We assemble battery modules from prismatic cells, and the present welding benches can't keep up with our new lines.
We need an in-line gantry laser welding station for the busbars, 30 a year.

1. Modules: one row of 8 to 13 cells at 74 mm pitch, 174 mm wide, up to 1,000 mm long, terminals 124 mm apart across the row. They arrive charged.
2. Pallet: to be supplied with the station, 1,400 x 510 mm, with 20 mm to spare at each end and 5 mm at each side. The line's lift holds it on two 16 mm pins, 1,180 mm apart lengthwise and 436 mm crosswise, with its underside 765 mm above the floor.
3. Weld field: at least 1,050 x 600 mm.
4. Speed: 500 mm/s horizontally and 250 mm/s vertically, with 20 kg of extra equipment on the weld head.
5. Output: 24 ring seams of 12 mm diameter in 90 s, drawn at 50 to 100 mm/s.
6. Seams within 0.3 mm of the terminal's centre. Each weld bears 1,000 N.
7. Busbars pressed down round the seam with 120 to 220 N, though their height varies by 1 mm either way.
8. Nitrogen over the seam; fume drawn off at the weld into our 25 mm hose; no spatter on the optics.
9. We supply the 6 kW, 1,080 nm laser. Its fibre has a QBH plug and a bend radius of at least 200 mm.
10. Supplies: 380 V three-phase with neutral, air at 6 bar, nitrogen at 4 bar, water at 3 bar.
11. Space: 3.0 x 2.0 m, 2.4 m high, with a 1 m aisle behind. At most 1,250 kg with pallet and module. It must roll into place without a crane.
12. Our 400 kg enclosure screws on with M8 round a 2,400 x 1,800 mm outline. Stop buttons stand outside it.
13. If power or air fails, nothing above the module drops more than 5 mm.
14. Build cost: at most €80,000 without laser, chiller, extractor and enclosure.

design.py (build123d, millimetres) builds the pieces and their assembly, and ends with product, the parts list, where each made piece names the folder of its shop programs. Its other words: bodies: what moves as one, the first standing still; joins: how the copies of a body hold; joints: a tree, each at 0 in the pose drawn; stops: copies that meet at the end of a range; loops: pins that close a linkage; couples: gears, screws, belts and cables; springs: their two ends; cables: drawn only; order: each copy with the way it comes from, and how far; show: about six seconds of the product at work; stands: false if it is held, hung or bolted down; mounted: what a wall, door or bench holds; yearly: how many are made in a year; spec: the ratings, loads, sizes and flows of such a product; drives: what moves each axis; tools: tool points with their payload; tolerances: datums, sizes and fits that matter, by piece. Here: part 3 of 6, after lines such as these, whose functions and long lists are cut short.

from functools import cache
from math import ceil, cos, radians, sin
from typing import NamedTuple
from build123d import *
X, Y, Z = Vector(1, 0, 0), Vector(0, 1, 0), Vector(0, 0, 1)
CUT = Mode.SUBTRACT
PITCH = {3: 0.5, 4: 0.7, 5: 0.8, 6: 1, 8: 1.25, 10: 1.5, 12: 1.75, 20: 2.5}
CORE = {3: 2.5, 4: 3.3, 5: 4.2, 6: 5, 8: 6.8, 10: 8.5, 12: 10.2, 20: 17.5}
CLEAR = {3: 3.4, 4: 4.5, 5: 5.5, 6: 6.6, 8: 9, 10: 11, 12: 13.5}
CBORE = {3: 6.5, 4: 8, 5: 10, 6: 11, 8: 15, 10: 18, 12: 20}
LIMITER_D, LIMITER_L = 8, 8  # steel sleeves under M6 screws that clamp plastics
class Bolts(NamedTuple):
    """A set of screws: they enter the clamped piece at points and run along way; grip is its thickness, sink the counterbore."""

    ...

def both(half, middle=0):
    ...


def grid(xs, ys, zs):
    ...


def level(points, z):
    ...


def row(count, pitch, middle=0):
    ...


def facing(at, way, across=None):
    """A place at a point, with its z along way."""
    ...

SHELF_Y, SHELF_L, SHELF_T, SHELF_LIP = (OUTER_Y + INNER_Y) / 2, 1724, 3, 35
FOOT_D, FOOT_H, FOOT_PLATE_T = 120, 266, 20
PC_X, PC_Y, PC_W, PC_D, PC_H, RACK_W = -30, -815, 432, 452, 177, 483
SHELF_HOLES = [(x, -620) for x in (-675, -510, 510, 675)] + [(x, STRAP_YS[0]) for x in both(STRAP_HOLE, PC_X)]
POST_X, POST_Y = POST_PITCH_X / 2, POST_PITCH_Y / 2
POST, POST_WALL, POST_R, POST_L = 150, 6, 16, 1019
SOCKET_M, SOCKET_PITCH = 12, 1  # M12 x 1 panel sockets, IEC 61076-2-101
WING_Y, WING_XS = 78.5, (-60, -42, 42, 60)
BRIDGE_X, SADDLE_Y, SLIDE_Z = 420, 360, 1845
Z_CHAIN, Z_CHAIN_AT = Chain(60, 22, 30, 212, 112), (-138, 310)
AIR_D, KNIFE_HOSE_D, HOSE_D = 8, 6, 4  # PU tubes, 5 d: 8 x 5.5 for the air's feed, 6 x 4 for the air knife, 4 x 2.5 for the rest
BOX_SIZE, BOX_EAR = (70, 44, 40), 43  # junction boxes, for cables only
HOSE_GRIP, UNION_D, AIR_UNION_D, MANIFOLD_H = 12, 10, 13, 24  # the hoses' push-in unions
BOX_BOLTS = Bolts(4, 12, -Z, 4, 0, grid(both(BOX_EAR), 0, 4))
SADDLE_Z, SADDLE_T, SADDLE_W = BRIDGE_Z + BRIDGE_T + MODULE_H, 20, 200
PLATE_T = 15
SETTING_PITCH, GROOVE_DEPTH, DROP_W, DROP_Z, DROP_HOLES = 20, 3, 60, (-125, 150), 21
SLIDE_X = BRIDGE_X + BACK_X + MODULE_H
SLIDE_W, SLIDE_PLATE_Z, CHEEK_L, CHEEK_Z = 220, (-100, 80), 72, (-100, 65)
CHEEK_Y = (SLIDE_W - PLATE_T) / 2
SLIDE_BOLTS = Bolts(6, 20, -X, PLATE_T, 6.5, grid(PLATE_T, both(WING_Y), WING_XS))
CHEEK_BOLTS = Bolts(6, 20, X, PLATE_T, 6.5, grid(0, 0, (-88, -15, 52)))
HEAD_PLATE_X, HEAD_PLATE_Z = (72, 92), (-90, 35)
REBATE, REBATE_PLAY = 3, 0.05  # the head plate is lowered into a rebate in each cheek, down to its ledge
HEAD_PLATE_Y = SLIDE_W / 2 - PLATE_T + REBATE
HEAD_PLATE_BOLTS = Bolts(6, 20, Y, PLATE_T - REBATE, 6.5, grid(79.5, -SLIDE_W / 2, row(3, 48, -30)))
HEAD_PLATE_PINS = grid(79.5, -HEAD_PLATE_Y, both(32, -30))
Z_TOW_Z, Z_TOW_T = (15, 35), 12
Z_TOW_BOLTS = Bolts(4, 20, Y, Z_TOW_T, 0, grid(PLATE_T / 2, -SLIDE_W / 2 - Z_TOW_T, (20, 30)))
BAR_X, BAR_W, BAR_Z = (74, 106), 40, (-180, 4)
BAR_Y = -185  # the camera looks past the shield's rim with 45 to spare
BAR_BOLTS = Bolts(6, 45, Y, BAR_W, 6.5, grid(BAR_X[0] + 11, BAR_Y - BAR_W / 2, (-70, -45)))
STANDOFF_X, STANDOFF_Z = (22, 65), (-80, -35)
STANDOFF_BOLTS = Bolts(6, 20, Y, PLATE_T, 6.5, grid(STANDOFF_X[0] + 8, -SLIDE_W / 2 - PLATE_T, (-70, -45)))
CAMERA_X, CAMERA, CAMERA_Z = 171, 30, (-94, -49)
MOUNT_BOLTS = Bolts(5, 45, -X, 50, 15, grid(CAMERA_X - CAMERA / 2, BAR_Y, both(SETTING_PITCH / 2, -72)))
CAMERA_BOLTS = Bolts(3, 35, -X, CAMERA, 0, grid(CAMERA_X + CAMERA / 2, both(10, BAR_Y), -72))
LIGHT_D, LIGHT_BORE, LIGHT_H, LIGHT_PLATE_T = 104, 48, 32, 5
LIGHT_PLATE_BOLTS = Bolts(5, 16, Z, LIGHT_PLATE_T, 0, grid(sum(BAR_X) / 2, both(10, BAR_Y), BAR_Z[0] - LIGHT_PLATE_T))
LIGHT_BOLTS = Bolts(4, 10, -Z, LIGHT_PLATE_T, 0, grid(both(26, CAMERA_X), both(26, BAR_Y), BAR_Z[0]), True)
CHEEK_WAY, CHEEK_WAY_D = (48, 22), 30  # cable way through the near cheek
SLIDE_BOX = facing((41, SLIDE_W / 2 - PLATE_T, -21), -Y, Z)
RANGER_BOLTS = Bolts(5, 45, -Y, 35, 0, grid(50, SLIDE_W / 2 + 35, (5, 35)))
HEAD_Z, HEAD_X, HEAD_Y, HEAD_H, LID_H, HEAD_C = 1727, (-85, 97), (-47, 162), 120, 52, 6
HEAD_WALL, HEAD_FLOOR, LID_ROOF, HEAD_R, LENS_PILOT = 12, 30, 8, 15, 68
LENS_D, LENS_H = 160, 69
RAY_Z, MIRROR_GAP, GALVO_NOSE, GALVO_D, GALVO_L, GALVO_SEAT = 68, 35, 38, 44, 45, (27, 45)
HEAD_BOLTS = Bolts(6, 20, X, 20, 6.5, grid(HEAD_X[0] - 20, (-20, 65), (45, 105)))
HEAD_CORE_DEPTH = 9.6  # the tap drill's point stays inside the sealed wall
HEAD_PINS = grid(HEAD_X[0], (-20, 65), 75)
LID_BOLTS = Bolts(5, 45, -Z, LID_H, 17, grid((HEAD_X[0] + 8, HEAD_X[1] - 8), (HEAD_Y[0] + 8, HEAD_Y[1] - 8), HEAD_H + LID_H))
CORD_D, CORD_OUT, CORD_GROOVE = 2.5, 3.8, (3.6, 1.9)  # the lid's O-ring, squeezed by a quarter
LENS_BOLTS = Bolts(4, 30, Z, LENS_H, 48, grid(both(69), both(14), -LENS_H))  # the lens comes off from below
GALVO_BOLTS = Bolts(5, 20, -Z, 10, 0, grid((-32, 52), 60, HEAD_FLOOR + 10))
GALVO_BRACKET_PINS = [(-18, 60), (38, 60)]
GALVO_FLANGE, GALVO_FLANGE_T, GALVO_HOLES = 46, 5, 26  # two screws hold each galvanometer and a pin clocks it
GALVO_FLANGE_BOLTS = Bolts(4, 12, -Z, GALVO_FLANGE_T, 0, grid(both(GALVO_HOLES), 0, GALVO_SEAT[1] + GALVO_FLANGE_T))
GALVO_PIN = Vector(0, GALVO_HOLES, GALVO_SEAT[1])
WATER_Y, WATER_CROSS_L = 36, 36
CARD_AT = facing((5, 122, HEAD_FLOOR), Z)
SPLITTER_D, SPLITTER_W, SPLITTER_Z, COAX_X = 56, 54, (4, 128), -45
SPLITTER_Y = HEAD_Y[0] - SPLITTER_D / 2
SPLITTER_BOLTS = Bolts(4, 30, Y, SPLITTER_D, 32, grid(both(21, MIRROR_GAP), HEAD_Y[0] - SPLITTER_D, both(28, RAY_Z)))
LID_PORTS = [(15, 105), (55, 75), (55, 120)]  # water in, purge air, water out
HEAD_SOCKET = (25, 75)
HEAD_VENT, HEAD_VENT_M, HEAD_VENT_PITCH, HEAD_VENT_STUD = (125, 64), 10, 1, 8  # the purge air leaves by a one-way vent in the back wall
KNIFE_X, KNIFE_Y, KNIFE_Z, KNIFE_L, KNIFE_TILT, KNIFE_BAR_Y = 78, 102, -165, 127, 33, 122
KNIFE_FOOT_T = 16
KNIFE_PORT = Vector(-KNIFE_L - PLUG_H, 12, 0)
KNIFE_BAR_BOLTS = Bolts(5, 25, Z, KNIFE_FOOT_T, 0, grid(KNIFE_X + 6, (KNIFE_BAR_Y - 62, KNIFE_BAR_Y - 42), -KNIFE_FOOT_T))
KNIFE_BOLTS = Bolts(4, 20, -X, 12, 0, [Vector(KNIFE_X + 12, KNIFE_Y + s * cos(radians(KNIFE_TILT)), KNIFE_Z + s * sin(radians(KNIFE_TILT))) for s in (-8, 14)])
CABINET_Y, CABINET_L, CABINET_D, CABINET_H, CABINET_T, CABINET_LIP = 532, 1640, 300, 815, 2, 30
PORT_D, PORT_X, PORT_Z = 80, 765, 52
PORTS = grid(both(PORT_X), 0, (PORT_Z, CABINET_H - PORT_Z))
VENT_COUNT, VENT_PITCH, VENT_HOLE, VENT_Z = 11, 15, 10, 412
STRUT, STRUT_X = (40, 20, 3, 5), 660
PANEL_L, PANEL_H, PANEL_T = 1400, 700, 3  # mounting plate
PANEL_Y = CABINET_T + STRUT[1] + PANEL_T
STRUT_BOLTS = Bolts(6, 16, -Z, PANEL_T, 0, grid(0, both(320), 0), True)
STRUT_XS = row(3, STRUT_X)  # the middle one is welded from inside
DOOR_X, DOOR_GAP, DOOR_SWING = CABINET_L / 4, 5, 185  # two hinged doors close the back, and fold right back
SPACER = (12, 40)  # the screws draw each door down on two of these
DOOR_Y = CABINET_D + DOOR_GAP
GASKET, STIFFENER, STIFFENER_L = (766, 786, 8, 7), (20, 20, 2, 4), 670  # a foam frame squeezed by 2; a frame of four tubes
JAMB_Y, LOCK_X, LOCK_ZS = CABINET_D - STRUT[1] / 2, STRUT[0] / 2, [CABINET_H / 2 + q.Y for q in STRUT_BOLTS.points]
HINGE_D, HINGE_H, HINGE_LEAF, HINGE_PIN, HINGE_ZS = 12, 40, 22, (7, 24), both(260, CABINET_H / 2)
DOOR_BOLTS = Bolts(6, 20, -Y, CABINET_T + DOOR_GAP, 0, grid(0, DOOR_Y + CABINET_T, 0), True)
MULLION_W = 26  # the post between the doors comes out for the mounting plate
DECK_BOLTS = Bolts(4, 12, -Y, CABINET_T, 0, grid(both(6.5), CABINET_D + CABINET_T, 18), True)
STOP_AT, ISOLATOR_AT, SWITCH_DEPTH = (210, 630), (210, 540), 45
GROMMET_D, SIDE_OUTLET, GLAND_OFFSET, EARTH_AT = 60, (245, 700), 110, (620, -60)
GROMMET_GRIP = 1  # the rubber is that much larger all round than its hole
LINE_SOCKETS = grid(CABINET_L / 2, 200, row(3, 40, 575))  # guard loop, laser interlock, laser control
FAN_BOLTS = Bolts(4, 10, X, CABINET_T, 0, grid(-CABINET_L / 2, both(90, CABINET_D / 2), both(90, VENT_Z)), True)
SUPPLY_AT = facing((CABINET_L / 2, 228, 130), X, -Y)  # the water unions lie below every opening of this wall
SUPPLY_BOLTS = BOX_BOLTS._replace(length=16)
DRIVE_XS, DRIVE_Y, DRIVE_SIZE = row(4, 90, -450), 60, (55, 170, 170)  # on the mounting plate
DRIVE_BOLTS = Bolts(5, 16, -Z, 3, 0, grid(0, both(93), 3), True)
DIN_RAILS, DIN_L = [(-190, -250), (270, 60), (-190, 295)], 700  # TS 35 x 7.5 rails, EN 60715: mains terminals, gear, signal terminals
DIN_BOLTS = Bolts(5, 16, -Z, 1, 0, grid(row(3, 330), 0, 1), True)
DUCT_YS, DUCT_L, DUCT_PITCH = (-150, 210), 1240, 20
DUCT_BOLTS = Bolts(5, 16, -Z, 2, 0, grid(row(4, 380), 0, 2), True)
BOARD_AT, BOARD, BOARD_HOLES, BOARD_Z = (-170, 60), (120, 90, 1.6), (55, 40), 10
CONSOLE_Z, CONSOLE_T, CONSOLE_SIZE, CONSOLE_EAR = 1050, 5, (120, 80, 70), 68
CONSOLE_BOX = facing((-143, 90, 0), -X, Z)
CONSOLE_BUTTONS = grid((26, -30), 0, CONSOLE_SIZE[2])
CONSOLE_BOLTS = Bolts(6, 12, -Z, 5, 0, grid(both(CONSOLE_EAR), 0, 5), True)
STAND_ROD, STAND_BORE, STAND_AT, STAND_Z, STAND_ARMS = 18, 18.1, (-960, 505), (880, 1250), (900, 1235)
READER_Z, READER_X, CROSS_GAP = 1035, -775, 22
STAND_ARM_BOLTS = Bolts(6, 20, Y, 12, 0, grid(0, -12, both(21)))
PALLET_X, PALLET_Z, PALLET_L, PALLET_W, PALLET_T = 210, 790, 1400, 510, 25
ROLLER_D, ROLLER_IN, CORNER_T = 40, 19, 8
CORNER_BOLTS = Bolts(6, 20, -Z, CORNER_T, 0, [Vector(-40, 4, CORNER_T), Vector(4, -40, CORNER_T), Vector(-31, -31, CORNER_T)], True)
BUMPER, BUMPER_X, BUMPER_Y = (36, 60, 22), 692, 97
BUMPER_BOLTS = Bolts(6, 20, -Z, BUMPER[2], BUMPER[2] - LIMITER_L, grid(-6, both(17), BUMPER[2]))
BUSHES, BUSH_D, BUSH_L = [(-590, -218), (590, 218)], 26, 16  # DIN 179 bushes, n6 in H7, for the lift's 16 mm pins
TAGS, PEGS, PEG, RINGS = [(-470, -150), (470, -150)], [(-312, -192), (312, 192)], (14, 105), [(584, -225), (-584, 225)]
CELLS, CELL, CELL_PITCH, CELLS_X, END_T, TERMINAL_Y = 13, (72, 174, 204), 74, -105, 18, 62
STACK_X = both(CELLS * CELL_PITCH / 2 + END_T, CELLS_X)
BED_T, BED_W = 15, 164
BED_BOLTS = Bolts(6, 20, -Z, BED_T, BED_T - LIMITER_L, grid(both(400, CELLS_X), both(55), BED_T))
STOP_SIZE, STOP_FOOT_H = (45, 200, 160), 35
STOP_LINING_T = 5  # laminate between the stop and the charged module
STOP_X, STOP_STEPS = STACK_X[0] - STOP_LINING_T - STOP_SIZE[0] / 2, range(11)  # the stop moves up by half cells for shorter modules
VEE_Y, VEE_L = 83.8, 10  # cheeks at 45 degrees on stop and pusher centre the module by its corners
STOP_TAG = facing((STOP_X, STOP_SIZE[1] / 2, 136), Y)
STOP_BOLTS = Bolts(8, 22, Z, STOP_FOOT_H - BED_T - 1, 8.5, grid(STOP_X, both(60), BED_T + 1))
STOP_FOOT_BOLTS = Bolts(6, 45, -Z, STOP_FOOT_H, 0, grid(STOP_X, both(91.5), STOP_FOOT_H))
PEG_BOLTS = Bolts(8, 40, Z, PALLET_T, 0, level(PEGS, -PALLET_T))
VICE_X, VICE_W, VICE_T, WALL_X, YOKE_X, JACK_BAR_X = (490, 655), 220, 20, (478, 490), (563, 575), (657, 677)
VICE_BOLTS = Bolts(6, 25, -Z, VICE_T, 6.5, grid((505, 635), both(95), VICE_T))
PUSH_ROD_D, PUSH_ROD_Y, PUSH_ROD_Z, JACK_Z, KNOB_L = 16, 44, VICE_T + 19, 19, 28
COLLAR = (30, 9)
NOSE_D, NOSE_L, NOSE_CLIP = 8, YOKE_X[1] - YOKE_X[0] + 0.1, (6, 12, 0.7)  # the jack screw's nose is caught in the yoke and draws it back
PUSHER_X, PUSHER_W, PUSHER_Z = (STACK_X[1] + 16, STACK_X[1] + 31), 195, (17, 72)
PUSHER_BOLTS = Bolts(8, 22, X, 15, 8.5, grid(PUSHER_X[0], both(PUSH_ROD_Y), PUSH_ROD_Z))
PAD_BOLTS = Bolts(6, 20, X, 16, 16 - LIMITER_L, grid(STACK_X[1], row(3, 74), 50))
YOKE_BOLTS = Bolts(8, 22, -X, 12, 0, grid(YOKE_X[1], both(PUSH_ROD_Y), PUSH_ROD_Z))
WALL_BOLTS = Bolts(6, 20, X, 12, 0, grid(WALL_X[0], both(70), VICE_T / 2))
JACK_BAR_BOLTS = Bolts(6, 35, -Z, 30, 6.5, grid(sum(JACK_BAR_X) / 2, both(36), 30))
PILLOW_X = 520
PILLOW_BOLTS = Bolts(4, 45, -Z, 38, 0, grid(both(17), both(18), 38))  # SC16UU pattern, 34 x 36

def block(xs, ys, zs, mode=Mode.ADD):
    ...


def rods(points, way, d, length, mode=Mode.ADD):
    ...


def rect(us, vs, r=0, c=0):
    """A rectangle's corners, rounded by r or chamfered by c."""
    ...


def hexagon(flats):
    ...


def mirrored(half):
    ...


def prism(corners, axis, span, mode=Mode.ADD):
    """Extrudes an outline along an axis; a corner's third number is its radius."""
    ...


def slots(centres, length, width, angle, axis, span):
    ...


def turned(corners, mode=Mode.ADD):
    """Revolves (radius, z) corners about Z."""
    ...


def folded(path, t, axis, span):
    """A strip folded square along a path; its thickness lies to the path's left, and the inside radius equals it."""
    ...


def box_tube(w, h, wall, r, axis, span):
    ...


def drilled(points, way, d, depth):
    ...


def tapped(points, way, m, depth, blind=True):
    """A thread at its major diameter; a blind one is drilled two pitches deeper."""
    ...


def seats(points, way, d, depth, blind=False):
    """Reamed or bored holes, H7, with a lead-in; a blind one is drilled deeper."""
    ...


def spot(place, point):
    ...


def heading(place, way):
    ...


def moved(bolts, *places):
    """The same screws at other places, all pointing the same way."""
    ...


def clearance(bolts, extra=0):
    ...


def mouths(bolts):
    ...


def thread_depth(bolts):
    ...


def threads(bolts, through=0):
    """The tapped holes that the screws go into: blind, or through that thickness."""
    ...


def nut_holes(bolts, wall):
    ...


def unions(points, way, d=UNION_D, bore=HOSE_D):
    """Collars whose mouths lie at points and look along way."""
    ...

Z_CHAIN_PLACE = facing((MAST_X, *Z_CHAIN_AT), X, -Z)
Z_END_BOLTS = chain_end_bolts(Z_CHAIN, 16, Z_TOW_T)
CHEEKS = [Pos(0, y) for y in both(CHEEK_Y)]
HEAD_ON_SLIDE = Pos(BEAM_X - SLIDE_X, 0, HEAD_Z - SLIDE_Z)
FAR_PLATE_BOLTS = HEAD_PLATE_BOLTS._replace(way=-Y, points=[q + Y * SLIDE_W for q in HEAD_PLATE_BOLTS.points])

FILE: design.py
def make_slide_plate():
    with BuildPart() as p:
        block((0, PLATE_T), both(SLIDE_W / 2), SLIDE_PLATE_Z)
        clearance(SLIDE_BOLTS)
        seats(grid(PLATE_T, both(WING_Y), 0), -X, 6, PLATE_T)
        clearance(moved(CHEEK_BOLTS, *CHEEKS))
        prism(rect(both(45), (-60, 55), 30), X, (0, PLATE_T), CUT)
        threads(Z_TOW_BOLTS)
    return p.part


def cheek(inward):
    x, front, ledge, face = HEAD_PLATE_X[0], PLATE_T + CHEEK_L, HEAD_PLATE_Z[0], inward * PLATE_T / 2
    block((PLATE_T, front), both(PLATE_T / 2), CHEEK_Z)
    prism([(x, CHEEK_Z[1]), (x, ledge - 6, 3.5), (x + 8, ledge - 6, 3.5), (x + 8, ledge), (front, ledge), (front, CHEEK_Z[1])], Y, (face, face - inward * REBATE), CUT)
    threads(CHEEK_BOLTS)


def make_near_cheek():
    with BuildPart() as p:
        cheek(1)
        clearance(moved(HEAD_PLATE_BOLTS, Pos(0, CHEEK_Y)))
        seats([(q.X, -PLATE_T / 2, q.Z) for q in HEAD_PLATE_PINS], Y, 6, PLATE_T - REBATE)
        threads(moved(STANDOFF_BOLTS, Pos(0, CHEEK_Y)), PLATE_T)
        drilled([(CHEEK_WAY[0], -PLATE_T / 2, CHEEK_WAY[1])], Y, CHEEK_WAY_D, PLATE_T)
    return p.part


def make_far_cheek():
    with BuildPart() as p:
        cheek(-1)
        clearance(moved(FAR_PLATE_BOLTS, Pos(0, -CHEEK_Y)))
        threads(moved(RANGER_BOLTS, Pos(0, -CHEEK_Y)), PLATE_T)
        threads(moved(BOX_BOLTS, Pos(0, -CHEEK_Y) * SLIDE_BOX))
    return p.part


def make_head_plate():
    with BuildPart() as p:
        prism(rect((-HEAD_PLATE_Y, HEAD_PLATE_Y - REBATE_PLAY), HEAD_PLATE_Z, c=1), X, HEAD_PLATE_X)
        threads(HEAD_PLATE_BOLTS)
        threads(FAR_PLATE_BOLTS)
        clearance(moved(HEAD_BOLTS, HEAD_ON_SLIDE))
        seats(HEAD_PLATE_PINS, Y, 6, 13, blind=True)
        seats([spot(HEAD_ON_SLIDE, q) for q in HEAD_PINS], -X, 6, HEAD_BOLTS.grip)
        drilled([spot(HEAD_ON_SLIDE, (HEAD_X[0], *HEAD_SOCKET))], -X, 36, 20)  # room for the head's plug
    return p.part


def make_z_tow_arm():
    bolts = moved(Z_END_BOLTS, Pos(BRIDGE_X - SLIDE_X, 0, SADDLE_Z - SLIDE_Z) * Z_CHAIN_PLACE)
    edge, t, x, tip = -SLIDE_W / 2, Z_TOW_T, bolts.points[0].X, Z_CHAIN_AT[0] - 20
    with BuildPart() as p:
        prism([(PLATE_T, edge - t), (PLATE_T, edge), (x - t, edge), (x - t, tip), (x, tip), (x, edge - t, 3.5)], Z, Z_TOW_Z)
        clearance(Z_TOW_BOLTS)
        clearance(bolts)
    return p.part


def make_camera_standoff():
    (a, b), near, far = STANDOFF_X, -SLIDE_W / 2, BAR_Y + BAR_W / 2
    with BuildPart() as p:
        prism([(a, near), (b, near), (BAR_X[1], far + PLATE_T), (BAR_X[1], far), (BAR_X[0], far), (a + 22, near - PLATE_T, 11), (a, near - PLATE_T)], Z, STANDOFF_Z)
        clearance(STANDOFF_BOLTS)
        threads(BAR_BOLTS)
    return p.part


def make_camera_bar():
    with BuildPart() as p:
        block(BAR_X, both(BAR_W / 2, BAR_Y), BAR_Z)
        clearance(BAR_BOLTS)
        threads(moved(MOUNT_BOLTS, *[Pos(Z=z) for z in row(3, 2 * SETTING_PITCH)]))
        threads(LIGHT_PLATE_BOLTS)
    return p.part


def make_camera_mount():
    with BuildPart() as p:
        block((BAR_X[1], CAMERA_X - CAMERA / 2), both(CAMERA / 2, BAR_Y), both(20, CAMERA_BOLTS.points[0].Z))
        clearance(MOUNT_BOLTS)
        threads(CAMERA_BOLTS)
    return p.part


def make_locating_camera():
    low, high = CAMERA_Z
    with BuildPart() as p:
        prism(rect(both(CAMERA / 2), both(CAMERA / 2), c=1), Z, CAMERA_Z)
        # C-mount lens with focus and iris rings
        turned([(0, low), (13, low), (13, low - 10), (17, low - 10), (17, low - 28), (15, low - 28), (15, low - 40), (17, low - 40), (17, low - 58), (15, low - 58), (15, low - 68), (19, low - 72), (19, low - 84), (0, low - 84)])
        rods([(0, 0, high)], Z, 12, 12)
        clearance(moved(CAMERA_BOLTS, Pos(-CAMERA_X, -BAR_Y)))
    return p.part


def make_light_plate():
    zs = (BAR_Z[0] - LIGHT_PLATE_T, BAR_Z[0])
    with BuildPart() as p:
        prism(rect((BAR_X[0], CAMERA_X), both(BAR_W / 2, BAR_Y), 3), Z, zs)
        rods([(CAMERA_X, BAR_Y, zs[0])], Z, LIGHT_D - 8, LIGHT_PLATE_T)
        drilled([(CAMERA_X, BAR_Y, zs[0])], Z, LIGHT_BORE, LIGHT_PLATE_T)
        clearance(LIGHT_PLATE_BOLTS)
        clearance(LIGHT_BOLTS)
    return p.part


LIGHT_PLACE = Pos(CAMERA_X, BAR_Y, BAR_Z[0] - LIGHT_PLATE_T)
LIGHT_THREADS = [q - LIGHT_PLACE.position for q in mouths(LIGHT_BOLTS)]


def make_ring_light():
    with BuildPart() as p:
        rods([(0, 0, 0)], -Z, LIGHT_D, LIGHT_H - 10)
        drilled([(0, 0, 0)], -Z, LIGHT_BORE, LIGHT_H)
        drilled(LIGHT_THREADS, -Z, 4, 8)
    return p.part


def make_range_sensor():
    y = SLIDE_W / 2
    with BuildPart() as p:
        prism([(22, -10, 3), (78, -10, 3), (78, 95, 16), (22, 100, 16)], Y, (y, y + RANGER_BOLTS.grip))
        drilled(grid((36, 62), y + RANGER_BOLTS.grip / 2, -10), Z, 18, 2)
        clearance(RANGER_BOLTS)
    return p.part


# ======== Scan head


def head_room(out=0):
    """The outline of the mirrors' room, or one that far outside it."""
    wall = HEAD_WALL - out
    return rect((HEAD_X[0] + wall, HEAD_X[1] - wall), (HEAD_Y[0] + wall, HEAD_Y[1] - wall), HEAD_R + out)


def make_head_housing():
    with BuildPart() as p:
        prism(rect(HEAD_X, HEAD_Y, c=HEAD_C), Z, (0, HEAD_H))
        wide, deep = CORD_GROOVE
        prism(head_room(CORD_OUT + wide / 2), Z, (HEAD_H - deep, HEAD_H), CUT)
        prism(head_room(CORD_OUT - wide / 2), Z, (HEAD_H - deep, HEAD_H))
        prism(head_room(), Z, (HEAD_FLOOR, HEAD_H), CUT)
        seats([(0, 0, 0)], Z, LENS_PILOT, HEAD_FLOOR)
        seats(level(GALVO_BRACKET_PINS, HEAD_FLOOR), -Z, 6, 15, blind=True)
        seats(HEAD_PINS, X, 6, 6, blind=True)
        drilled([(MIRROR_GAP, HEAD_Y[0], RAY_Z)], Y, 25, HEAD_WALL)
        for bolts in (LID_BOLTS, LENS_BOLTS, SPLITTER_BOLTS, KNIFE_BAR_BOLTS, GALVO_BOLTS, moved(BOX_BOLTS, CARD_AT)):
            threads(bolts)
        threads(HEAD_BOLTS, thread_depth(HEAD_BOLTS))
        drilled(mouths(HEAD_BOLTS), X, CORE[HEAD_BOLTS.m], HEAD_CORE_DEPTH)
        tapped([(HEAD_X[0], *HEAD_SOCKET)], X, SOCKET_M, HEAD_WALL, blind=False)
        tapped([(HEAD_X[0], *HEAD_VENT)], X, HEAD_VENT_M, HEAD_WALL, blind=False)
        # accessory holes
        tapped(grid(HEAD_X[1], (0, 122), (31, 86)), -X, 5, 7)
    return p.part


def make_head_vent():
    with BuildPart() as p:
        rods([(0, 0, 0)], -Z, HEAD_VENT_M, HEAD_VENT_STUD)
        prism(hexagon(14), Z, (0, 4))
        rods([(0, 0, 4)], Z, 13, 7)
        drilled([(0, 0, -HEAD_VENT_STUD)], Z, 6, HEAD_VENT_STUD + 10)
        drilled([(-7, 0, 7)], X, 4, 14)
    return p.part


def make_lid_seal():
    (x0, y0, r), _, (x1, y1, _), _ = head_room(CORD_OUT)
    z = HEAD_H - CORD_GROOVE[1] + CORD_D / 2
    with BuildPart() as p:
        with BuildLine():
            FilletPolyline((x0, y0, z), (x1, y0, z), (x1, y1, z), (x0, y1, z), radius=r, close=True)
        with BuildSketch(Plane((0, y0, z), z_dir=X)):
            Circle(CORD_D / 2)
        sweep()
    return p.part


def make_head_lid():
    top = HEAD_H + LID_H
    with BuildPart() as p:
        prism(rect(HEAD_X, HEAD_Y, c=HEAD_C), Z, (HEAD_H, top))
        prism(head_room(), Z, (HEAD_H, top - LID_ROOF), CUT)
        clearance(LID_BOLTS)
        tapped(level(LID_PORTS, top), -Z, 10, LID_ROOF, blind=False)
    return p.part


GALVOS = [facing((MIRROR_GAP, 0, RAY_Z), Z, Vector(1, -1, 0)), facing((0, 0, RAY_Z), Y, Vector(1, 0, 1))]
GALVO_BRACKET_X = (-GALVO_NOSE / 2 - 20, MIRROR_GAP + GALVO_NOSE / 2 + 8)
LID_ELBOWS = [facing(q, Z, -X) for q in level(LID_PORTS, HEAD_H + LID_H)]
WATER_PORTS = grid((30, 52), WATER_Y, RAY_Z + GALVO_SEAT[1])
WATER_PLUG = facing((GALVO_BRACKET_X[1], WATER_Y, RAY_Z + 11), X)


def make_galvo_bracket():
    near, far = GALVO_SEAT
    with BuildPart() as p:
        prism([(near, HEAD_FLOOR), (70, HEAD_FLOOR), (70, HEAD_FLOOR + 10), (far, HEAD_FLOOR + 10), (far, RAY_Z + far), (-near, RAY_Z + far), (-near, RAY_Z + near), (near, RAY_Z + near)], X, GALVO_BRACKET_X)
        seats([(MIRROR_GAP, 0, RAY_Z + far)], -Z, GALVO_NOSE, far - near)
        seats([(0, far, RAY_Z)], -Y, GALVO_NOSE, far - near)
        for place in GALVOS:
            threads(moved(GALVO_FLANGE_BOLTS, place))
            seats([spot(place, GALVO_PIN)], heading(place, -Z), 4, 6, blind=True)
        seats(level(GALVO_BRACKET_PINS, HEAD_FLOOR), Z, 6, GALVO_BOLTS.grip)
        # water runs down one bore, across and up the other; the cross bore is plugged
        drilled(WATER_PORTS, -Z, 5, 7)
        drilled(WATER_PORTS, -Z, CORE[5], 34)
        drilled([WATER_PLUG.position], -X, 6, 7.5)
        drilled([WATER_PLUG.position], -X, CORE[6], WATER_CROSS_L)
        with Locations(WATER_PLUG * Pos(Z=-WATER_CROSS_L - 0.75)):
            Cone(0, CORE[6] / 2, 1.5, mode=CUT)
        clearance(GALVO_BOLTS)
    return p.part


def make_water_plug():
    with BuildPart() as p:
        turned([(0, -6), (3, -6), (3, 0), (5, 0), (5, 3), (0, 3)])
        prism(hexagon(3), Z, (0, 3), CUT)
    return p.part


def make_galvanometer():
    """From the mirror's middle, along the shaft."""
    near, far = GALVO_SEAT
    with BuildPart() as p:
        turned([(4, near - 2), (GALVO_NOSE / 2 - 0.52, near - 2), (GALVO_NOSE / 2 - 0.02, near - 1.5), (GALVO_NOSE / 2 - 0.02, far), (GALVO_D / 2, far), (GALVO_D / 2, far + GALVO_L), (0, far + GALVO_L), (0, far + 30), (4, far + 30)])
        with BuildSketch(Plane.XY.offset(far)):
            RectangleRounded(GALVO_FLANGE, GALVO_FLANGE, 3, rotation=45)
            Circle(GALVO_NOSE / 2, mode=CUT)
        extrude(amount=GALVO_FLANGE_T)
        rods([GALVO_PIN], -Z, 3.99, 5)
        clearance(GALVO_FLANGE_BOLTS)
    return p.part


def make_scan_mirror():
    with BuildPart() as p:
        prism(rect(both(17), both(16), c=7), Y, both(1.5))
        rods([(0, 0, 14)], Z, 7.94, GALVO_SEAT[1] + 16)
    return p.part


def make_galvo_driver():
    with BuildPart() as p:
        block(both(BOX_EAR + 8), both(12), (0, BOX_BOLTS.grip))
        block(both(36), (8, 12), (0, 80))
        block(both(36), (2, 3.6), (4, 80))
        for x in both(18):
            block(both(10, x), (3.6, 8), (20, 45))
            block(both(7, x), (-6, 2), (62, 74))
        clearance(BOX_BOLTS)
    return p.part


def make_scan_lens():
    r = LENS_D / 2
    with BuildPart() as p:
        turned([(0, 0), (30, 0), (30, 5), (LENS_PILOT / 2 - 0.02, 5), (LENS_PILOT / 2 - 0.02, 0), (r - 16, 0), (r - 16, -14), (r, -14), (r, -37), (r - 3, -37), (r - 3, -41), (r, -41), (r, -55), (r - 4, -55), (r - 4, -LENS_H), (r - 14, -LENS_H), (r - 14, 4 - LENS_H), (0, 4 - LENS_H)])
        rods(mouths(LENS_BOLTS), -Z, 15, 14)
        clearance(LENS_BOLTS)
    return p.part


COAX_Z = 90


def make_beam_splitter():
    low, high = SPLITTER_Z
    ys = both(SPLITTER_D / 2, SPLITTER_Y)
    with BuildPart() as p:
        prism(rect(both(SPLITTER_W / 2, MIRROR_GAP), ys, c=2), Z, SPLITTER_Z)
        block((MIRROR_GAP + SPLITTER_W / 2 - 1, MIRROR_GAP + SPLITTER_W / 2), ys, (92, 95), CUT)
        drilled(grid(MIRROR_GAP + SPLITTER_W / 2, both(14, SPLITTER_Y), 112), -X, 9, 2)
        # camera arm with its folding mirror and focusing tube
        prism([(MIRROR_GAP - SPLITTER_W / 2, low), (COAX_X + 16, low), (COAX_X - 24, low + 32), (COAX_X - 24, low + 42), (MIRROR_GAP - SPLITTER_W / 2, low + 42)], Y, both(23, SPLITTER_Y))
        rods([(COAX_X, SPLITTER_Y, low + 42)], Z, 40, COAX_Z - low - 42)
        rods([(COAX_X, SPLITTER_Y, low + 42), (COAX_X, SPLITTER_Y, COAX_Z - 6)], Z, 45, 6)
        rods([(MIRROR_GAP, ys[0], RAY_Z + 12)], -Y, 20, 12)
        drilled([(MIRROR_GAP, SPLITTER_Y, high)], -Z, 30, 10)
        drilled([(COAX_X, SPLITTER_Y, COAX_Z)], -Z, 25.4, 6)
        drilled([(MIRROR_GAP, ys[1], RAY_Z)], -Y, 25, 10)
        clearance(SPLITTER_BOLTS)
    return p.part


def make_collimator():
    with BuildPart() as p:
        turned([(0, -8), (15, -8), (15, 0), (22, 0), (22, 38), (20, 38), (20, 44), (22, 44), (22, 68), (15, 72), (15, 88), (19, 88), (19, 104), (12, 108), (12, 118), (8, 118), (8, 90), (0, 90)])  # QBH socket
    return p.part


def make_coaxial_camera():
    with BuildPart() as p:
        rods([(0, 0, 0)], -Z, 25.4, 4)  # C mount
        prism(rect(both(22), both(22), c=6), Z, (0, 44))  # its corners pass the housing as it is screwed in
        rods([(0, 0, 44)], Z, 14, 10)
    return p.part


def make_knife_bar():
    y, z = KNIFE_BAR_Y, KNIFE_Z
    with BuildPart() as p:
        prism([(y + 8, 0), (y - 70, 0), (y - 70, -KNIFE_FOOT_T), (y - 8, -KNIFE_FOOT_T, 8), (y - 8, z + 18, 8), (KNIFE_Y - 18, z - 2, 3), (KNIFE_Y - 18, z - 18, 3), (y + 8, z - 18, 3)], X, (KNIFE_X, KNIFE_X + 12))
        clearance(KNIFE_BAR_BOLTS)
        clearance(KNIFE_BOLTS)
    return p.part


KNIFE_PLACE = Pos(KNIFE_X, KNIFE_Y, KNIFE_Z) * Rot(X=KNIFE_TILT)
KNIFE_THREADS = [spot(KNIFE_PLACE.inverse(), q) for q in mouths(KNIFE_BOLTS)]


def make_air_knife():
    with BuildPart() as p:
        prism([(-28, 7), (28, 7), (28, -7), (-18, -7, 4), (-28, 2)], X, (-KNIFE_L, 0))
        block((6 - KNIFE_L, -6), (-28, -20), (4, 4.6), CUT)
        drilled(grid(row(3, 48, -KNIFE_L / 2), -17, 7), -Z, 6, 1.5)
        drilled(KNIFE_THREADS, -X, 4, 10)
        unions([KNIFE_PORT], -X, AIR_UNION_D, KNIFE_HOSE_D)
    return p.part


# ======== Cabinet

PANEL_PLACE = facing((0, PANEL_Y, CABINET_H / 2), Y, -X)
PANEL_BOLTS = moved(STRUT_BOLTS, *[Pos(x, 0) for x in STRUT_XS])
DECKS = [Pos(), Pos(Z=CABINET_H) * Rot(Y=180)]
CABINET_BOLTS = Bolts(5, 16, -Z, CABINET_T, 0, [Vector(-x, -y - CABINET_Y, CABINET_T) for x, y in SHELF_HOLES], True)
FLOOR_OUTLET = (-PC_X, SHELF_Y - CABINET_Y)
GLAND_AT = Vector(FLOOR_OUTLET) - X * GLAND_OFFSET


def make_cabinet_shell():
    half, t = CABINET_L / 2, CABINET_T
    with BuildPart() as p:
        folded([(-half, CABINET_D), (-half, 0), (half, 0), (half, CABINET_D)], t, Z, (0, CABINET_H))
        drilled(PORTS, Y, PORT_D, t)
        with Locations(*grid(0, row(VENT_COUNT, VENT_PITCH, CABINET_D / 2), row(VENT_COUNT, VENT_PITCH, VENT_Z))):
            Box(CABINET_L + t, VENT_HOLE, VENT_HOLE, mode=CUT)
        # slits for the stitch welds of the struts
        with Locations(*grid([x for s in both(STRUT_X) for x in both(STRUT[0] / 2 - 2, s)], t / 2, row(5, 146, CABINET_H / 2))):
            Box(t, t, 124, mode=CUT)
        drilled([(half, *SIDE_OUTLET)], -X, GROMMET_D, t)
        drilled(LINE_SOCKETS, -X, 12.5, t)
        clearance(FAN_BOLTS)
        nut_holes(moved(SUPPLY_BOLTS, SUPPLY_AT), t)
    return p.part


def cabinet_deck():
    folded([(CABINET_T, 0), (CABINET_D, 0), (CABINET_D, CABINET_LIP)], CABINET_T, X, both(CABINET_L / 2 - CABINET_T))
    for side in (-1, 1):
        edge = side * (CABINET_L / 2 - CABINET_T)
        prism([(edge, CABINET_T), (edge - 3 * side, CABINET_T), (edge, CABINET_T + 3)], Z, (0, CABINET_T), CUT)
    nut_holes(DECK_BOLTS, CABINET_T)


def make_cabinet_roof():
    with BuildPart() as p:
        cabinet_deck()
    return p.part


def make_cabinet_floor():
    with BuildPart() as p:
        cabinet_deck()
        clearance(CABINET_BOLTS, 1)
        drilled([(*FLOOR_OUTLET, 0)], Z, GROMMET_D, CABINET_T)
        drilled([GLAND_AT], Z, 20.4, CABINET_T)  # M20 cable gland, EN 62444
    return p.part


STRUT_L = CABINET_H - 2 * CABINET_LIP


def make_cabinet_strut():
    with BuildPart() as p:
        box_tube(*STRUT, Z, both(STRUT_L / 2))
        nut_holes(moved(STRUT_BOLTS, facing((0, STRUT[1] / 2 + PANEL_T, 0), Y)), STRUT[2])
    return p.part


def make_mullion_strip():
    with BuildPart() as p:
        prism(rect(both(MULLION_W / 2), (6, CABINET_H - 6), 3), Y, (CABINET_D, CABINET_D + CABINET_T))
        clearance(moved(DECK_BOLTS, *DECKS), 0.3)
    return p.part


def rear_panel(side):
    prism(rect(both(DOOR_X - 1), (1, CABINET_H - 1), 3), Y, (DOOR_Y, DOOR_Y + CABINET_T))
    clearance(moved(DOOR_BOLTS, *[Pos(side * (LOCK_X - DOOR_X), 0, z) for z in LOCK_ZS]), 0.4)


def make_rear_panel():
    with BuildPart() as p:
        rear_panel(-1)
    return p.part


def make_switch_panel():
    with BuildPart() as p:
        rear_panel(1)
        drilled([(x, DOOR_Y, z) for x, z in (STOP_AT, ISOLATOR_AT)], Y, 22.3, CABINET_T)  # IEC 60947-5-1 panel holes
    return p.part


def make_door_stiffener():
    with BuildPart() as p:
        box_tube(*STIFFENER, X, both(STIFFENER_L / 2))
    return p.part


def make_door_spacer():
    with BuildPart() as p:
        block(both(SPACER[0] / 2), both(SPACER[1] / 2), (0, DOOR_GAP))
        drilled([(0, 0, 0)], Z, CLEAR[DOOR_BOLTS.m] + 0.4, DOOR_GAP)
    return p.part


def make_door_gasket():
    wide, high, strip, thick = GASKET
    with BuildPart() as p:
        prism(rect(both(wide / 2), both(high / 2), 3), Y, (-thick, 0))
        block(both(wide / 2 - strip), (-thick, 0), both(high / 2 - strip), CUT)
    return p.part


def hinge_half(way):
    rods([(0, 0, 0)], way, HINGE_D, HINGE_H)
    block((0, HINGE_LEAF), both(HINGE_D / 2), (0, way.Z * HINGE_H))


def make_hinge_pin():
    with BuildPart() as p:
        hinge_half(-Z)
        rods([(0, 0, 0)], Z, *HINGE_PIN)
        chamfer(p.edges().sort_by(Axis.Z)[-1], 1)
    return p.part


def make_hinge_knuckle():
    with BuildPart() as p:
        hinge_half(Z)
        seats([(0, 0, 0)], Z, HINGE_PIN[0] + 0.1, HINGE_PIN[1] + 2)
    return p.part


DRIVES = [Pos(x, DRIVE_Y) for x in DRIVE_XS]
DUCTS = [Pos(0, y) for y in DUCT_YS]
PLATE_BOLTS = [moved(DRIVE_BOLTS, *DRIVES), moved(DIN_BOLTS, *[Pos(*q) for q in DIN_RAILS]), moved(DUCT_BOLTS, *DUCTS)]
BOARD_POSTS = grid(both(BOARD_HOLES[0], BOARD_AT[0]), both(BOARD_HOLES[1], BOARD_AT[1]), 0)


def make_mounting_plate():
    with BuildPart() as p:
        prism(rect(both(PANEL_L / 2), both(PANEL_H / 2), 5), Z, (-PANEL_T, 0))
        clearance(PANEL_BOLTS, 1)
        for bolts in PLATE_BOLTS:
            nut_holes(bolts, PANEL_T)
        tapped(BOARD_POSTS, -Z, 3, PANEL_T, blind=False)
    return p.part


def make_earth_stud():
    with BuildPart() as p:
        turned([(0, 0), (7, 0), (7, 3), (3, 3), (3, 12), (0, 12)])
        prism(hexagon(10), Z, (3, 8))
    return p.part


def make_cable_gland():
    with BuildPart() as p:
        turned([(0, -10), (10, -10), (10, 6), (12, 6), (12, 20), (9, 25), (0, 25)])
        prism(hexagon(24), Z, (0, 5))
        drilled([(0, 0, -10)], Z, 14, 35)
    return p.part


def make_servo_drive():
    w, h, d = DRIVE_SIZE
    with BuildPart() as p:
        block(both(w / 2), both(h / 2), (0, d))
        block(both(w / 2), both(h / 2 + 16), (0, DRIVE_BOLTS.grip))
        with Locations(*grid(w / 2 - 5, 0, row(8, 12, 65))):
            Box(10, h, 7, mode=CUT)
        for y in row(4, 38):
            block((-14, 2), both(13, y), (d, d + 12))
        clearance(DRIVE_BOLTS)
    return p.part


DIN_SECTION = mirrored([(13.5, 0), (13.5, 6.5), (17.5, 6.5), (17.5, 7.5), (12.5, 7.5), (12.5, 1)])


def make_din_rail():
    with BuildPart() as p:
        prism(DIN_SECTION, X, both(DIN_L / 2))
        clearance(DIN_BOLTS)
    return p.part


def make_rail_device(w, h, d, pitch=11):
    """A housing that clips over the TS 35 rail, with a row of terminals on each shoulder."""
    with BuildPart() as p:
        prism(mirrored([(h / 2, 3), (h / 2, d - 20), (h / 2 - 16, d - 20), (h / 2 - 16, d)]), X, both(w / 2))
        prism(mirrored([(16.5, 0), (16.5, 6.5), (17.5, 6.5), (17.5, 7.5)]), X, both(w / 2), CUT)
        with Locations(*grid(row(int((w - 2) // pitch), pitch), both(h / 2 - 8), d - 21)):
            Box(pitch / 2, 6, 2, mode=CUT)
    return p.part


def make_wire_duct():
    with BuildPart() as p:
        prism(mirrored([(30, 0), (30, 60), (28, 60), (28, 2)]), X, both(DUCT_L / 2))
        with Locations(*grid(row(DUCT_L // DUCT_PITCH - 1, DUCT_PITCH), 0, 36)):
            Box(DUCT_PITCH / 2, 62, 52, mode=CUT)
        slots([(q.X, q.Y) for q in DUCT_BOLTS.points], 12, CLEAR[5], 0, Z, (0, DUCT_BOLTS.grip))
    return p.part


def make_interface_board():
    with BuildPart() as p:
        block(both(BOARD[0] / 2), both(BOARD[1] / 2), (0, BOARD[2]))
        drilled(grid(both(BOARD_HOLES[0]), both(BOARD_HOLES[1]), 0), Z, 3.2, BOARD[2])
    return p.part


FAN_THREADS = [q - Vector(CABINET_T - CABINET_L / 2, CABINET_D / 2, VENT_Z) for q in mouths(FAN_BOLTS)]


def make_filter_fan():
    with BuildPart() as p:
        prism(rect(both(98), both(98), 8), X, (0, 14))
        rods([(0, 0, 0)], X, 172, 55)
        drilled([(0, 0, 0)], X, 164, 55)
        rods([(15, 0, 0)], X, 60, 40)
        block((49, 55), both(84), both(4))
        block((49, 55), both(4), both(84))
        drilled(FAN_THREADS, X, 4, 12)
    return p.part


def make_outlet_filter():
    with BuildPart() as p:
        prism(rect(both(98), both(98), 8), X, (-14, 0))
    return p.part


def make_grommet(holes):
    """Its diaphragm grips and seals each cable in a hole of its own."""
    r = GROMMET_D / 2
    with BuildPart() as p:
        turned([(0, -2), (r + 3, -2), (r + 3, 0), (r + GROMMET_GRIP, 0), (r + GROMMET_GRIP, CABINET_T), (r + 3, CABINET_T), (r + 3, CABINET_T + 2), (0, CABINET_T + 2)])
        for x, y, d in holes:
            drilled([(x, y, -2)], Z, d, CABINET_T + 4)
    return p.part


def make_switch_block(width, height):
    with BuildPart() as p:
        prism(rect(both(width / 2), both(height / 2), 3), Z, (0, SWITCH_DEPTH))
        drilled([(0, 0, 0)], Z, 22, 15)
    return p.part


def make_port_grommet():
    r = PORT_D / 2
    with BuildPart() as p:
        turned([(2.5, -1), (r + 1.5, -1), (r + 1.5, 0), (r, 0), (r, CABINET_T), (r + 1.5, CABINET_T), (r + 1.5, CABINET_T + 2), (r - 5, CABINET_T + 2), (r - 5, 1), (2.5, 1)])
    return p.part


def make_stop_button():
    with BuildPart() as p:
        turned([(0, -14), (11, -14), (11, 0), (15, 0), (15, 12), (9, 12), (9, 20), (20, 20), (20, 28), (14, 33), (0, 34)])
    return p.part


def make_isolator_handle():
    with BuildPart() as p:
        turned([(0, -14), (11, -14), (11, 0), (28, 0), (28, 12), (0, 12)])
        prism(rect(both(6), both(26), 4), Z, (12, 32))
    return p.part


# ======== Operator's console


def make_console_bracket():
    x, y, _ = CONSOLE_BOX.position
    with BuildPart() as p:
        folded([(x, y + CONSOLE_SIZE[1] / 2), (x, 0), (-15, 0)], CONSOLE_T, Z, both(CONSOLE_EAR + 12))
        threads(moved(CONSOLE_BOLTS, CONSOLE_BOX), CONSOLE_T)
    return p.part


def make_console():
    length, width, height = CONSOLE_SIZE
    with BuildPart() as p:
        prism(rect(both(length / 2), both(width / 2), 8), Z, (0, height))
        prism(rect(both(CONSOLE_EAR + 8), both(12), 4), Z, (0, CONSOLE_BOLTS.grip))
        drilled(CONSOLE_BUTTONS, -Z, 22, 15)
        clearance(CONSOLE_BOLTS)
    return p.part


def make_reset_button():
    with BuildPart() as p:
        turned([(0, -14), (11, -14), (11, 0), (15, 0), (15, 12), (12, 12), (12, 10), (0, 10)])
    return p.part

# ======== Code reader's stand

STAND_REACH = POST_Y - POST / 2 - STAND_AT[1]


def make_stand_arm():
    tip = -STAND_REACH - STAND_ROD / 2 - 8
    with BuildPart() as p:
        prism([(0, -30), (0, 30), (-12, 30), (-12, 8, 6.5), (tip, 8), (tip, -8), (-12, -8, 6.5), (-12, -30)], X, both(15))
        seats([(0, -STAND_REACH, 8)], -Z, STAND_BORE, 16)
        tapped([(0, tip, 0)], Y, 5, 9, blind=False)
        clearance(STAND_ARM_BOLTS)
    return p.part


def stand_rod(length):
    with BuildPart() as p:
        rods([(0, 0, 0)], Z, STAND_ROD, length)  # drawn bar, h9
    return p.part


def make_stand_rod():
    return stand_rod(STAND_Z[1] - STAND_Z[0])


READER_ROD_L = 230


def make_reader_rod():
    return stand_rod(READER_ROD_L)


def make_cross_clamp():
    wall = STAND_ROD / 2 + 8
    with BuildPart() as p:
        block(both(16), (-CROSS_GAP - wall, wall), both(16))
        seats([(0, 0, 16)], -Z, STAND_BORE, 32)
        seats([(16, -CROSS_GAP, 0)], -X, STAND_BORE, 32)
        tapped([(0, wall, 0)], -Y, 5, 9, blind=False)
        tapped([(0, -CROSS_GAP, 16)], -Z, 5, 8, blind=False)
    return p.part


def make_clamp_knob():
    with BuildPart() as p:
        turned([(0, 0), (2, 0), (2.5, 0.5), (2.5, 12), (5, 12), (5, 19), (10, 19), (10, 24), (0, 24)])
    return p.part


def make_code_reader():
    with BuildPart() as p:
        prism(rect(both(30), both(25), 5), Z, (-32, 17))
        rods([(0, -25, -14)], -Y, 30, 14)
        drilled([(0, -39, -14)], Y, 22, 3)
        drilled([(-30, 0, 0)], X, STAND_BORE, 50)
        drilled([(0, 0, 17)], -Z, 5, 9)
    return p.part


# ======== Pallet and battery module

PALLET_CORNERS = [Pos(sx * (PALLET_L / 2 - ROLLER_IN), sy * (PALLET_W / 2 - ROLLER_IN)) * Rot(Z=turn) for sx, sy, turn in ((1, 1, 0), (-1, 1, 90), (-1, -1, 180), (1, -1, 270))]
BUMPERS = [Rot(Z=turn) * Pos(BUMPER_X, y) for turn in (0, 180) for y in both(BUMPER_Y)]
TAG_BOLTS = Bolts(4, 12, -Z, 5, 0, grid(both(14), 0, 5))
PILLOWS = [Pos(PILLOW_X, y, VICE_T) for y in both(PUSH_ROD_Y)]


def make_pallet_plate():
    x, y, bite = PALLET_L / 2, PALLET_W / 2, ROLLER_IN + ROLLER_D / 2 + 3
    with BuildPart() as p:
        end = [(x - 14, 45, 9), (x, 45), (x, y - bite), (x - bite, y - bite, 20), (x - bite, y)]
        prism(mirrored([(u, -v, *r) for u, v, *r in reversed(end)] + end), Z, (-PALLET_T, 0))
        for bolts in (moved(CORNER_BOLTS, *PALLET_CORNERS), moved(BUMPER_BOLTS, *BUMPERS), moved(TAG_BOLTS, *[Pos(*q) for q in TAGS]), BED_BOLTS, VICE_BOLTS, JACK_BAR_BOLTS):
            threads(bolts)
        threads(moved(STOP_FOOT_BOLTS, *[Pos(k * CELL_PITCH / 2, 0) for k in STOP_STEPS]))
        clearance(PEG_BOLTS)
        seats(level(BUSHES, 0), -Z, BUSH_D, PALLET_T)
        tapped(level(RINGS, 0), -Z, 10, 17)
    return p.part


def make_corner_plate():
    with BuildPart() as p:
        prism([(16, 16, 15), (-50, 16, 3), (-50, -30, 8), (-30, -50, 8), (16, -50, 3)], Z, (0, CORNER_T))
        clearance(CORNER_BOLTS)
        tapped([(0, 0, 0)], Z, 8, CORNER_T, blind=False)
    return p.part


def make_corner_roller():
    r = ROLLER_D / 2
    with BuildPart() as p:
        turned([(0, CORNER_T), (4, CORNER_T), (4, 0), (8, 0), (8, -2), (r - 2, -2), (r, -4), (r, -20), (r - 2, -22), (0, -22)])
        prism(hexagon(5), Z, (-22, -18), CUT)
    return p.part


def make_bumper():
    with BuildPart() as p:
        prism(rect(both(BUMPER[0] / 2), both(BUMPER[1] / 2), c=2), Z, (0, BUMPER[2]))
        clearance(BUMPER_BOLTS, LIMITER_D - CLEAR[6])
    return p.part


def make_code_tag():
    with BuildPart() as p:
        prism(rect(both(21), both(9), 4), Z, (0, TAG_BOLTS.grip))
        clearance(TAG_BOLTS)
    return p.part


def make_pallet_peg():
    with BuildPart() as p:
        rods([(0, 0, 0)], Z, *PEG)
        tapped([(0, 0, 0)], Z, 8, thread_depth(PEG_BOLTS))
    return p.part


def make_hoist_ring():
    with BuildPart() as p:
        rods([(0, 0, 0)], -Z, 10, 14)
        rods([(0, 0, 0)], Z, 30, 18)
        with Locations(facing((0, 0, 40), Y)):
            Torus(26, 5.5)
    return p.part


def make_insulating_bed():
    with BuildPart() as p:
        prism(rect((STACK_X[0] + 1, STACK_X[1] - 1), both(BED_W / 2), 3), Z, (0, BED_T))
        clearance(BED_BOLTS, LIMITER_D - CLEAR[6])
    return p.part


def jaw(face, back, width):
    """The outline of a jaw with its two centring cheeks."""
    tip = face + (VEE_L if face > back else -VEE_L)
    side = [(face, VEE_Y, 6.5), (tip, VEE_Y + VEE_L), (tip, width / 2), (back, width / 2)]
    return side + [(x, -y, *r) for x, y, *r in reversed(side)]


def make_stop_foot():
    t, w, _ = STOP_SIZE
    with BuildPart() as p:
        block(both(t / 2, STOP_X), both(w / 2), (0, STOP_FOOT_H))
        block(both(t, STOP_X), both(BED_W / 2 + 1), (0, BED_T + 1), CUT)  # it bridges the bed
        clearance(STOP_BOLTS)
        clearance(STOP_FOOT_BOLTS)
    return p.part


def make_stop_lining():
    """It carries the stop's centring cheeks and passes over the bed."""
    with BuildPart() as p:
        prism(jaw(STACK_X[0], STACK_X[0] - STOP_LINING_T, STOP_SIZE[1]), Z, (BED_T + 1, STOP_SIZE[2]))
    return p.part


def make_end_stop():
    t, w, h = STOP_SIZE
    with BuildPart() as p:
        block(both(t / 2, STOP_X), both(w / 2), (STOP_FOOT_H, h))
        drilled(STOP_FOOT_BOLTS.points, Z, CBORE[STOP_FOOT_BOLTS.m], h - STOP_FOOT_H)  # a key reaches the foot's screws
        threads(STOP_BOLTS)
        threads(moved(TAG_BOLTS, STOP_TAG))
    return p.part


def make_vice_base():
    (a, b), w = VICE_X, VICE_W / 2
    with BuildPart() as p:
        prism([(a, -w), (b, -w, 6), (b, -26), (YOKE_X[0] - 14, -26, 9), (YOKE_X[0] - 14, 26, 9), (b, 26), (b, w, 6), (a, w)], Z, (0, VICE_T))
        clearance(VICE_BOLTS)
        threads(WALL_BOLTS)
        threads(moved(PILLOW_BOLTS, *PILLOWS))
    return p.part


def make_vice_wall():
    with BuildPart() as p:
        prism(rect(both(85), (0, 82), c=3), X, WALL_X)
        drilled(grid(WALL_X[0], both(PUSH_ROD_Y), PUSH_ROD_Z), X, PUSH_ROD_D + 2, WALL_BOLTS.grip)
        clearance(WALL_BOLTS)
    return p.part


def make_pillow_bushing():
    with BuildPart() as p:
        block(both(22), both(25), (0, PILLOW_BOLTS.grip))
        drilled([(-22, 0, PUSH_ROD_Z - VICE_T)], X, PUSH_ROD_D + 0.04, 44)
        clearance(PILLOW_BOLTS)
    return p.part


def make_bushing_knob():
    with BuildPart() as p:
        turned([(0, 0), (6, 0), (6, 8), (12, 10), (12, 19), (10, 21), (0, 21)])
        with PolarLocations(13, 8):
            Cylinder(2.5, 50, mode=CUT)
    return p.part


def make_push_rod():
    length = YOKE_X[0] - PUSHER_X[1]
    with BuildPart() as p:
        rods([(0, 0, 0)], Z, PUSH_ROD_D, length)
        tapped([(0, 0, 0)], Z, 8, thread_depth(PUSHER_BOLTS))
        tapped([(0, 0, length)], -Z, 8, thread_depth(PUSHER_BOLTS))
    return p.part


def make_rod_collar():
    d, width = COLLAR
    with BuildPart() as p:
        rods([(0, 0, 0)], Z, d, width)
        drilled([(0, 0, 0)], Z, PUSH_ROD_D + 0.04, width)
        drilled([(0, 0, width / 2)], Y, 5, d / 2)
    return p.part


def make_pusher():
    with BuildPart() as p:
        prism(rect(both(PUSHER_W / 2), PUSHER_Z, c=3), X, PUSHER_X)
        clearance(PUSHER_BOLTS)
        threads(PAD_BOLTS, PUSHER_BOLTS.grip)
    return p.part


def make_pusher_pad():
    with BuildPart() as p:
        prism(jaw(STACK_X[1], PUSHER_X[0], PUSHER_W), Z, PUSHER_Z)
        clearance(PAD_BOLTS, LIMITER_D - CLEAR[6])
    return p.part


def make_vice_yoke():
    with BuildPart() as p:
        prism(mirrored([(18, 4), (18, VICE_T + 6, 7), (85, VICE_T + 6, 3), (85, 64, 3)]), X, YOKE_X)
        drilled([(YOKE_X[1], 0, JACK_Z)], -X, NOSE_D + 0.1, YOKE_BOLTS.grip)
        clearance(YOKE_BOLTS)
    return p.part


def make_thumb_screw():
    with BuildPart() as p:
        turned([(0, 0), (8, 0), (8, 6), (15, 6), (17, 8), (17, KNOB_L - 2), (15, KNOB_L), (5, KNOB_L), (5, 100), (0, 100)])
        with PolarLocations(18, 12):
            Cylinder(2.5, 60, mode=CUT)
        groove, _, t = NOSE_CLIP
        rods([(0, 0, 0)], -Z, NOSE_D, NOSE_L)
        rods([(0, 0, 0)], -Z, groove, NOSE_L + t + 0.05)
        rods([(0, 0, -NOSE_L - t - 0.05)], -Z, NOSE_D, 2)
        prism(hexagon(5), Z, (94, 100), CUT)  # for a key
    return p.part


def make_jack_bar():
    with BuildPart() as p:
        block(JACK_BAR_X, both(52), (0, 30))
        tapped([(JACK_BAR_X[0], 0, JACK_Z)], X, 10, JACK_BAR_X[1] - JACK_BAR_X[0], blind=False)
        clearance(JACK_BAR_BOLTS)
    return p.part


def make_cell():
    t, w, h = CELL
    with BuildPart() as p:
        prism(rect(both(t / 2), both(w / 2), 3), Z, (0, h))
        rods(grid(0, both(TERMINAL_Y), h), Z, 24, 3)
        slots([(0, 0)], 30, 16, 90, Z, (h - 1, h))
    return p.part


def make_cell_spacer():
    with BuildPart() as p:
        block(both((CELL_PITCH - CELL[0]) / 2), both(CELL[1] / 2 - 1), (0, CELL[2] - 2))
    return p.part


STRAP_ZS, BAND_W = (45, 148), 20


def make_module_end():
    """From the last cell's face, outward along x."""
    t, w, h = END_T + 1, CELL[1], CELL[2]
    with BuildPart() as p:
        prism([(0, -w / 2), (t, -w / 2, 6), (t, w / 2, 6), (0, w / 2)], Z, (0, h))
        for z in STRAP_ZS:
            block((t - 6, t), both(w / 2), both(BAND_W / 2, z), CUT)
        for low, high in ((64, 132), (164, 196)):
            with Locations(*grid(t - 5, row(6, 26), (low + high) / 2)):
                Box(10, 21, high - low, mode=CUT)
    return p.part


def make_module_band():
    x, y = (STACK_X[1] - STACK_X[0]) / 2 - 6, CELL[1] / 2
    with BuildPart() as p:
        prism(rect(both(x + 1), both(y + 1), 1), Z, both(BAND_W / 2))
        block(both(x), both(y), both(BAND_W / 2), CUT)
    return p.part


def make_busbar():
    with BuildPart() as p:
        prism(mirrored([(5, 3), (9, 0), (CELL_PITCH / 2 + 24, 0), (CELL_PITCH / 2 + 24, 2), (10, 2), (6, 5)]), Y, both(20))
        drilled(grid(both(CELL_PITCH / 2), 0, 0), Z, 5, 2)
    return p.part


# ======== Pieces: what each is made of, or bought as

STEEL, SHEET, ALLOY, PROFILE, STAINLESS = "mild steel S235", "steel DC01", "aluminium 6061-T6", "aluminium 6063-T6", "stainless steel 304"
GREY, WHITE, BRIGHT, DARK, BLUISH = "#c2c2c7 paint", "#f6f6f4 paint", "aluminium", "#505052 paint", "#b7bcdc"
pieces = {}


def made(material, finish, *names, folder=None):
    for name in names:
        pieces[name] = {"folder": folder or name.lower().replace(" ", "_"), "material": material, "finish": finish}


def bought(name, sold_as, finish=None, material=None, grams=None, *thread_sets, **more):
    facts = {"finish": finish, "material": material, "grams": grams, "threads": [t for ts in thread_sets for t in ts]}
    pieces[name] = {"bought": sold_as, **{k: v for k, v in facts.items() if v}, **more}


def female(points, way, d, depth, pitch=None, male=False):
    return [{"male": male, "d": d, "pitch": pitch or PITCH[d], "from": list(Vector(q)), "to": list(Vector(q) + way * depth)} for q in points]


def stud(point, way, d, length, pitch=None):
    return female([point], way, d, length, pitch, True)


ORIGIN = (0, 0, 0)
made(STEEL, GREY, "Side tube", "Long tube", "Strap tube", "Cross tube", "Stub tube", "Base cap", "Front strip", "Rear strip", "Side strip", "Corner strip", "Foot plate", "Castor pad", "Shelf")
made(STEEL, GREY, "Anchor back", "Anchor sole", "Anchor rib", "Post pad", "Post foot", "Post cap", "Post tube", "Reader post tube", "Gusset")
made(STEEL, GREY, "Rear beam", "Beam cap", "Beam pad", "Track pad", "Tie pad", "Tie flange", "Tie tube", "Cabinet strut", "Console bracket")
made(STEEL, WHITE, "Front beam", "Door stiffener", "Door spacer")
for twin in ("beam cap", "beam pad", "track pad", "tie pad"):
    made(STEEL, WHITE, f"Front {twin}", folder=twin.replace(" ", "_"))
made(SHEET, GREY, "Strap", "Tray stand", "X tray", "Y tray", "Cabinet shell", "Cabinet roof", "Cabinet floor", "Mullion strip")
made(STEEL, GREY, "X tow bracket", "Y tow bracket", "Chain mast")
made(SHEET, WHITE, "Rear panel", "Switch panel")
made("galvanised steel DX51D", "zinc steel", "Mounting plate")
made(PROFILE, BRIGHT, "X body", "Y body", "Z body")
made(PROFILE, "#08e010 paint", "X cover", "Y cover", "Z cover")
made(ALLOY, DARK, "Motor plate", "End plate")
made(ALLOY, "#f4f0b0 anodised", "Carriage")
made(ALLOY, BRIGHT, "Nut bracket", "Fixed bearing block", "Support bearing block", "Bridge plate", "Bridge rib", "Tray rib", "Bridge sole", "Saddle plate", "Saddle knee", "Back plate")
made(ALLOY, BRIGHT, "Hanger side", "Hanger front", "Drop plate", "Clamp arm", "Slide plate", "Near cheek", "Far cheek", "Head plate", "Z tow arm", "Camera standoff", "Camera bar", "Camera mount", "Light plate")
made(ALLOY, BRIGHT, "Head housing", "Galvo bracket", "Knife bar", "Gas riser", "Stand arm", "Stand rod", "Reader rod", "Pallet plate", "Stop foot", "End stop", "Vice base", "Vice wall", "Vice yoke")
made(ALLOY, BLUISH + " anodised", "Pusher", "Jack bar")
made(ALLOY, "#ec7232 paint", "Head lid")
made(ALLOY, "#18181a anodised", "Cross clamp", "Pallet peg")
made(STAINLESS, "stainless steel", "Post shim", "Tie shim", "Bearing retainer", "Shield", "Chimney", "Suction elbow", "Corner plate")
made(STEEL, "blackened steel", "Sensor flag")
made("hardened shaft steel", "steel", "Push rod")
made("copper", "copper", "Nozzle", "Nozzle liner")
made("spring steel", "steel", "Nozzle spring")
made("phenolic laminate", "#4a3a30 plastic", "Insulator", "Insulating bed", "Stop lining")
made("acetal (POM)", "white plastic", "Bumper", "Pusher pad")
made("rubber NBR", "#55505c rubber", "End seal")
made("FR4", "green plastic", "Interface board")
pieces["Foot plate"]["threads"] = female([ORIGIN], -Z, 20, FOOT_PLATE_T)

FOOT_NAME, GUIDE_NAME, MODULE_NAME = "levelling foot M20 x 215, 120 disc with rubber sole", "profile rail guide HGR15 with HGH15CA blocks", "battery module 1P13S of 280 Ah prismatic cells"
COMPUTER_NAME, CYLINDER_NAME = "4U rack computer with vision and scanner cards, 230 V 300 W", "pneumatic slide table cylinder, bore 25, stroke 40, 6 bar, ball guide for 30 N m, with cushions, upper end lock and piston switches"
GALVO_NAME, LIGHT_NAME = "galvanometer servo motor 15 V 40 W with optical encoder and 25 mm mirror", "LED ring light 104 mm, 24 V 8 W"
bought("Levelling foot", FOOT_NAME, "white paint", "steel", 2400, stud((0, 0, 50), Z, 20, FOOT_H - 50))
bought("Foot sole", FOOT_NAME, "black rubber", "rubber NBR", 80)
for part, finish, material, grams in (("Castor plate", "zinc steel", "steel", 680), ("Castor fork", "zinc steel", "steel", 540), ("Castor wheel", "#909094 plastic", "PA6", 350)):
    bought(part, "heavy-duty swivel castor 90, 118 high, 400 kg", finish, material, grams)
bought("Foot locknut", "ISO4035 M20")
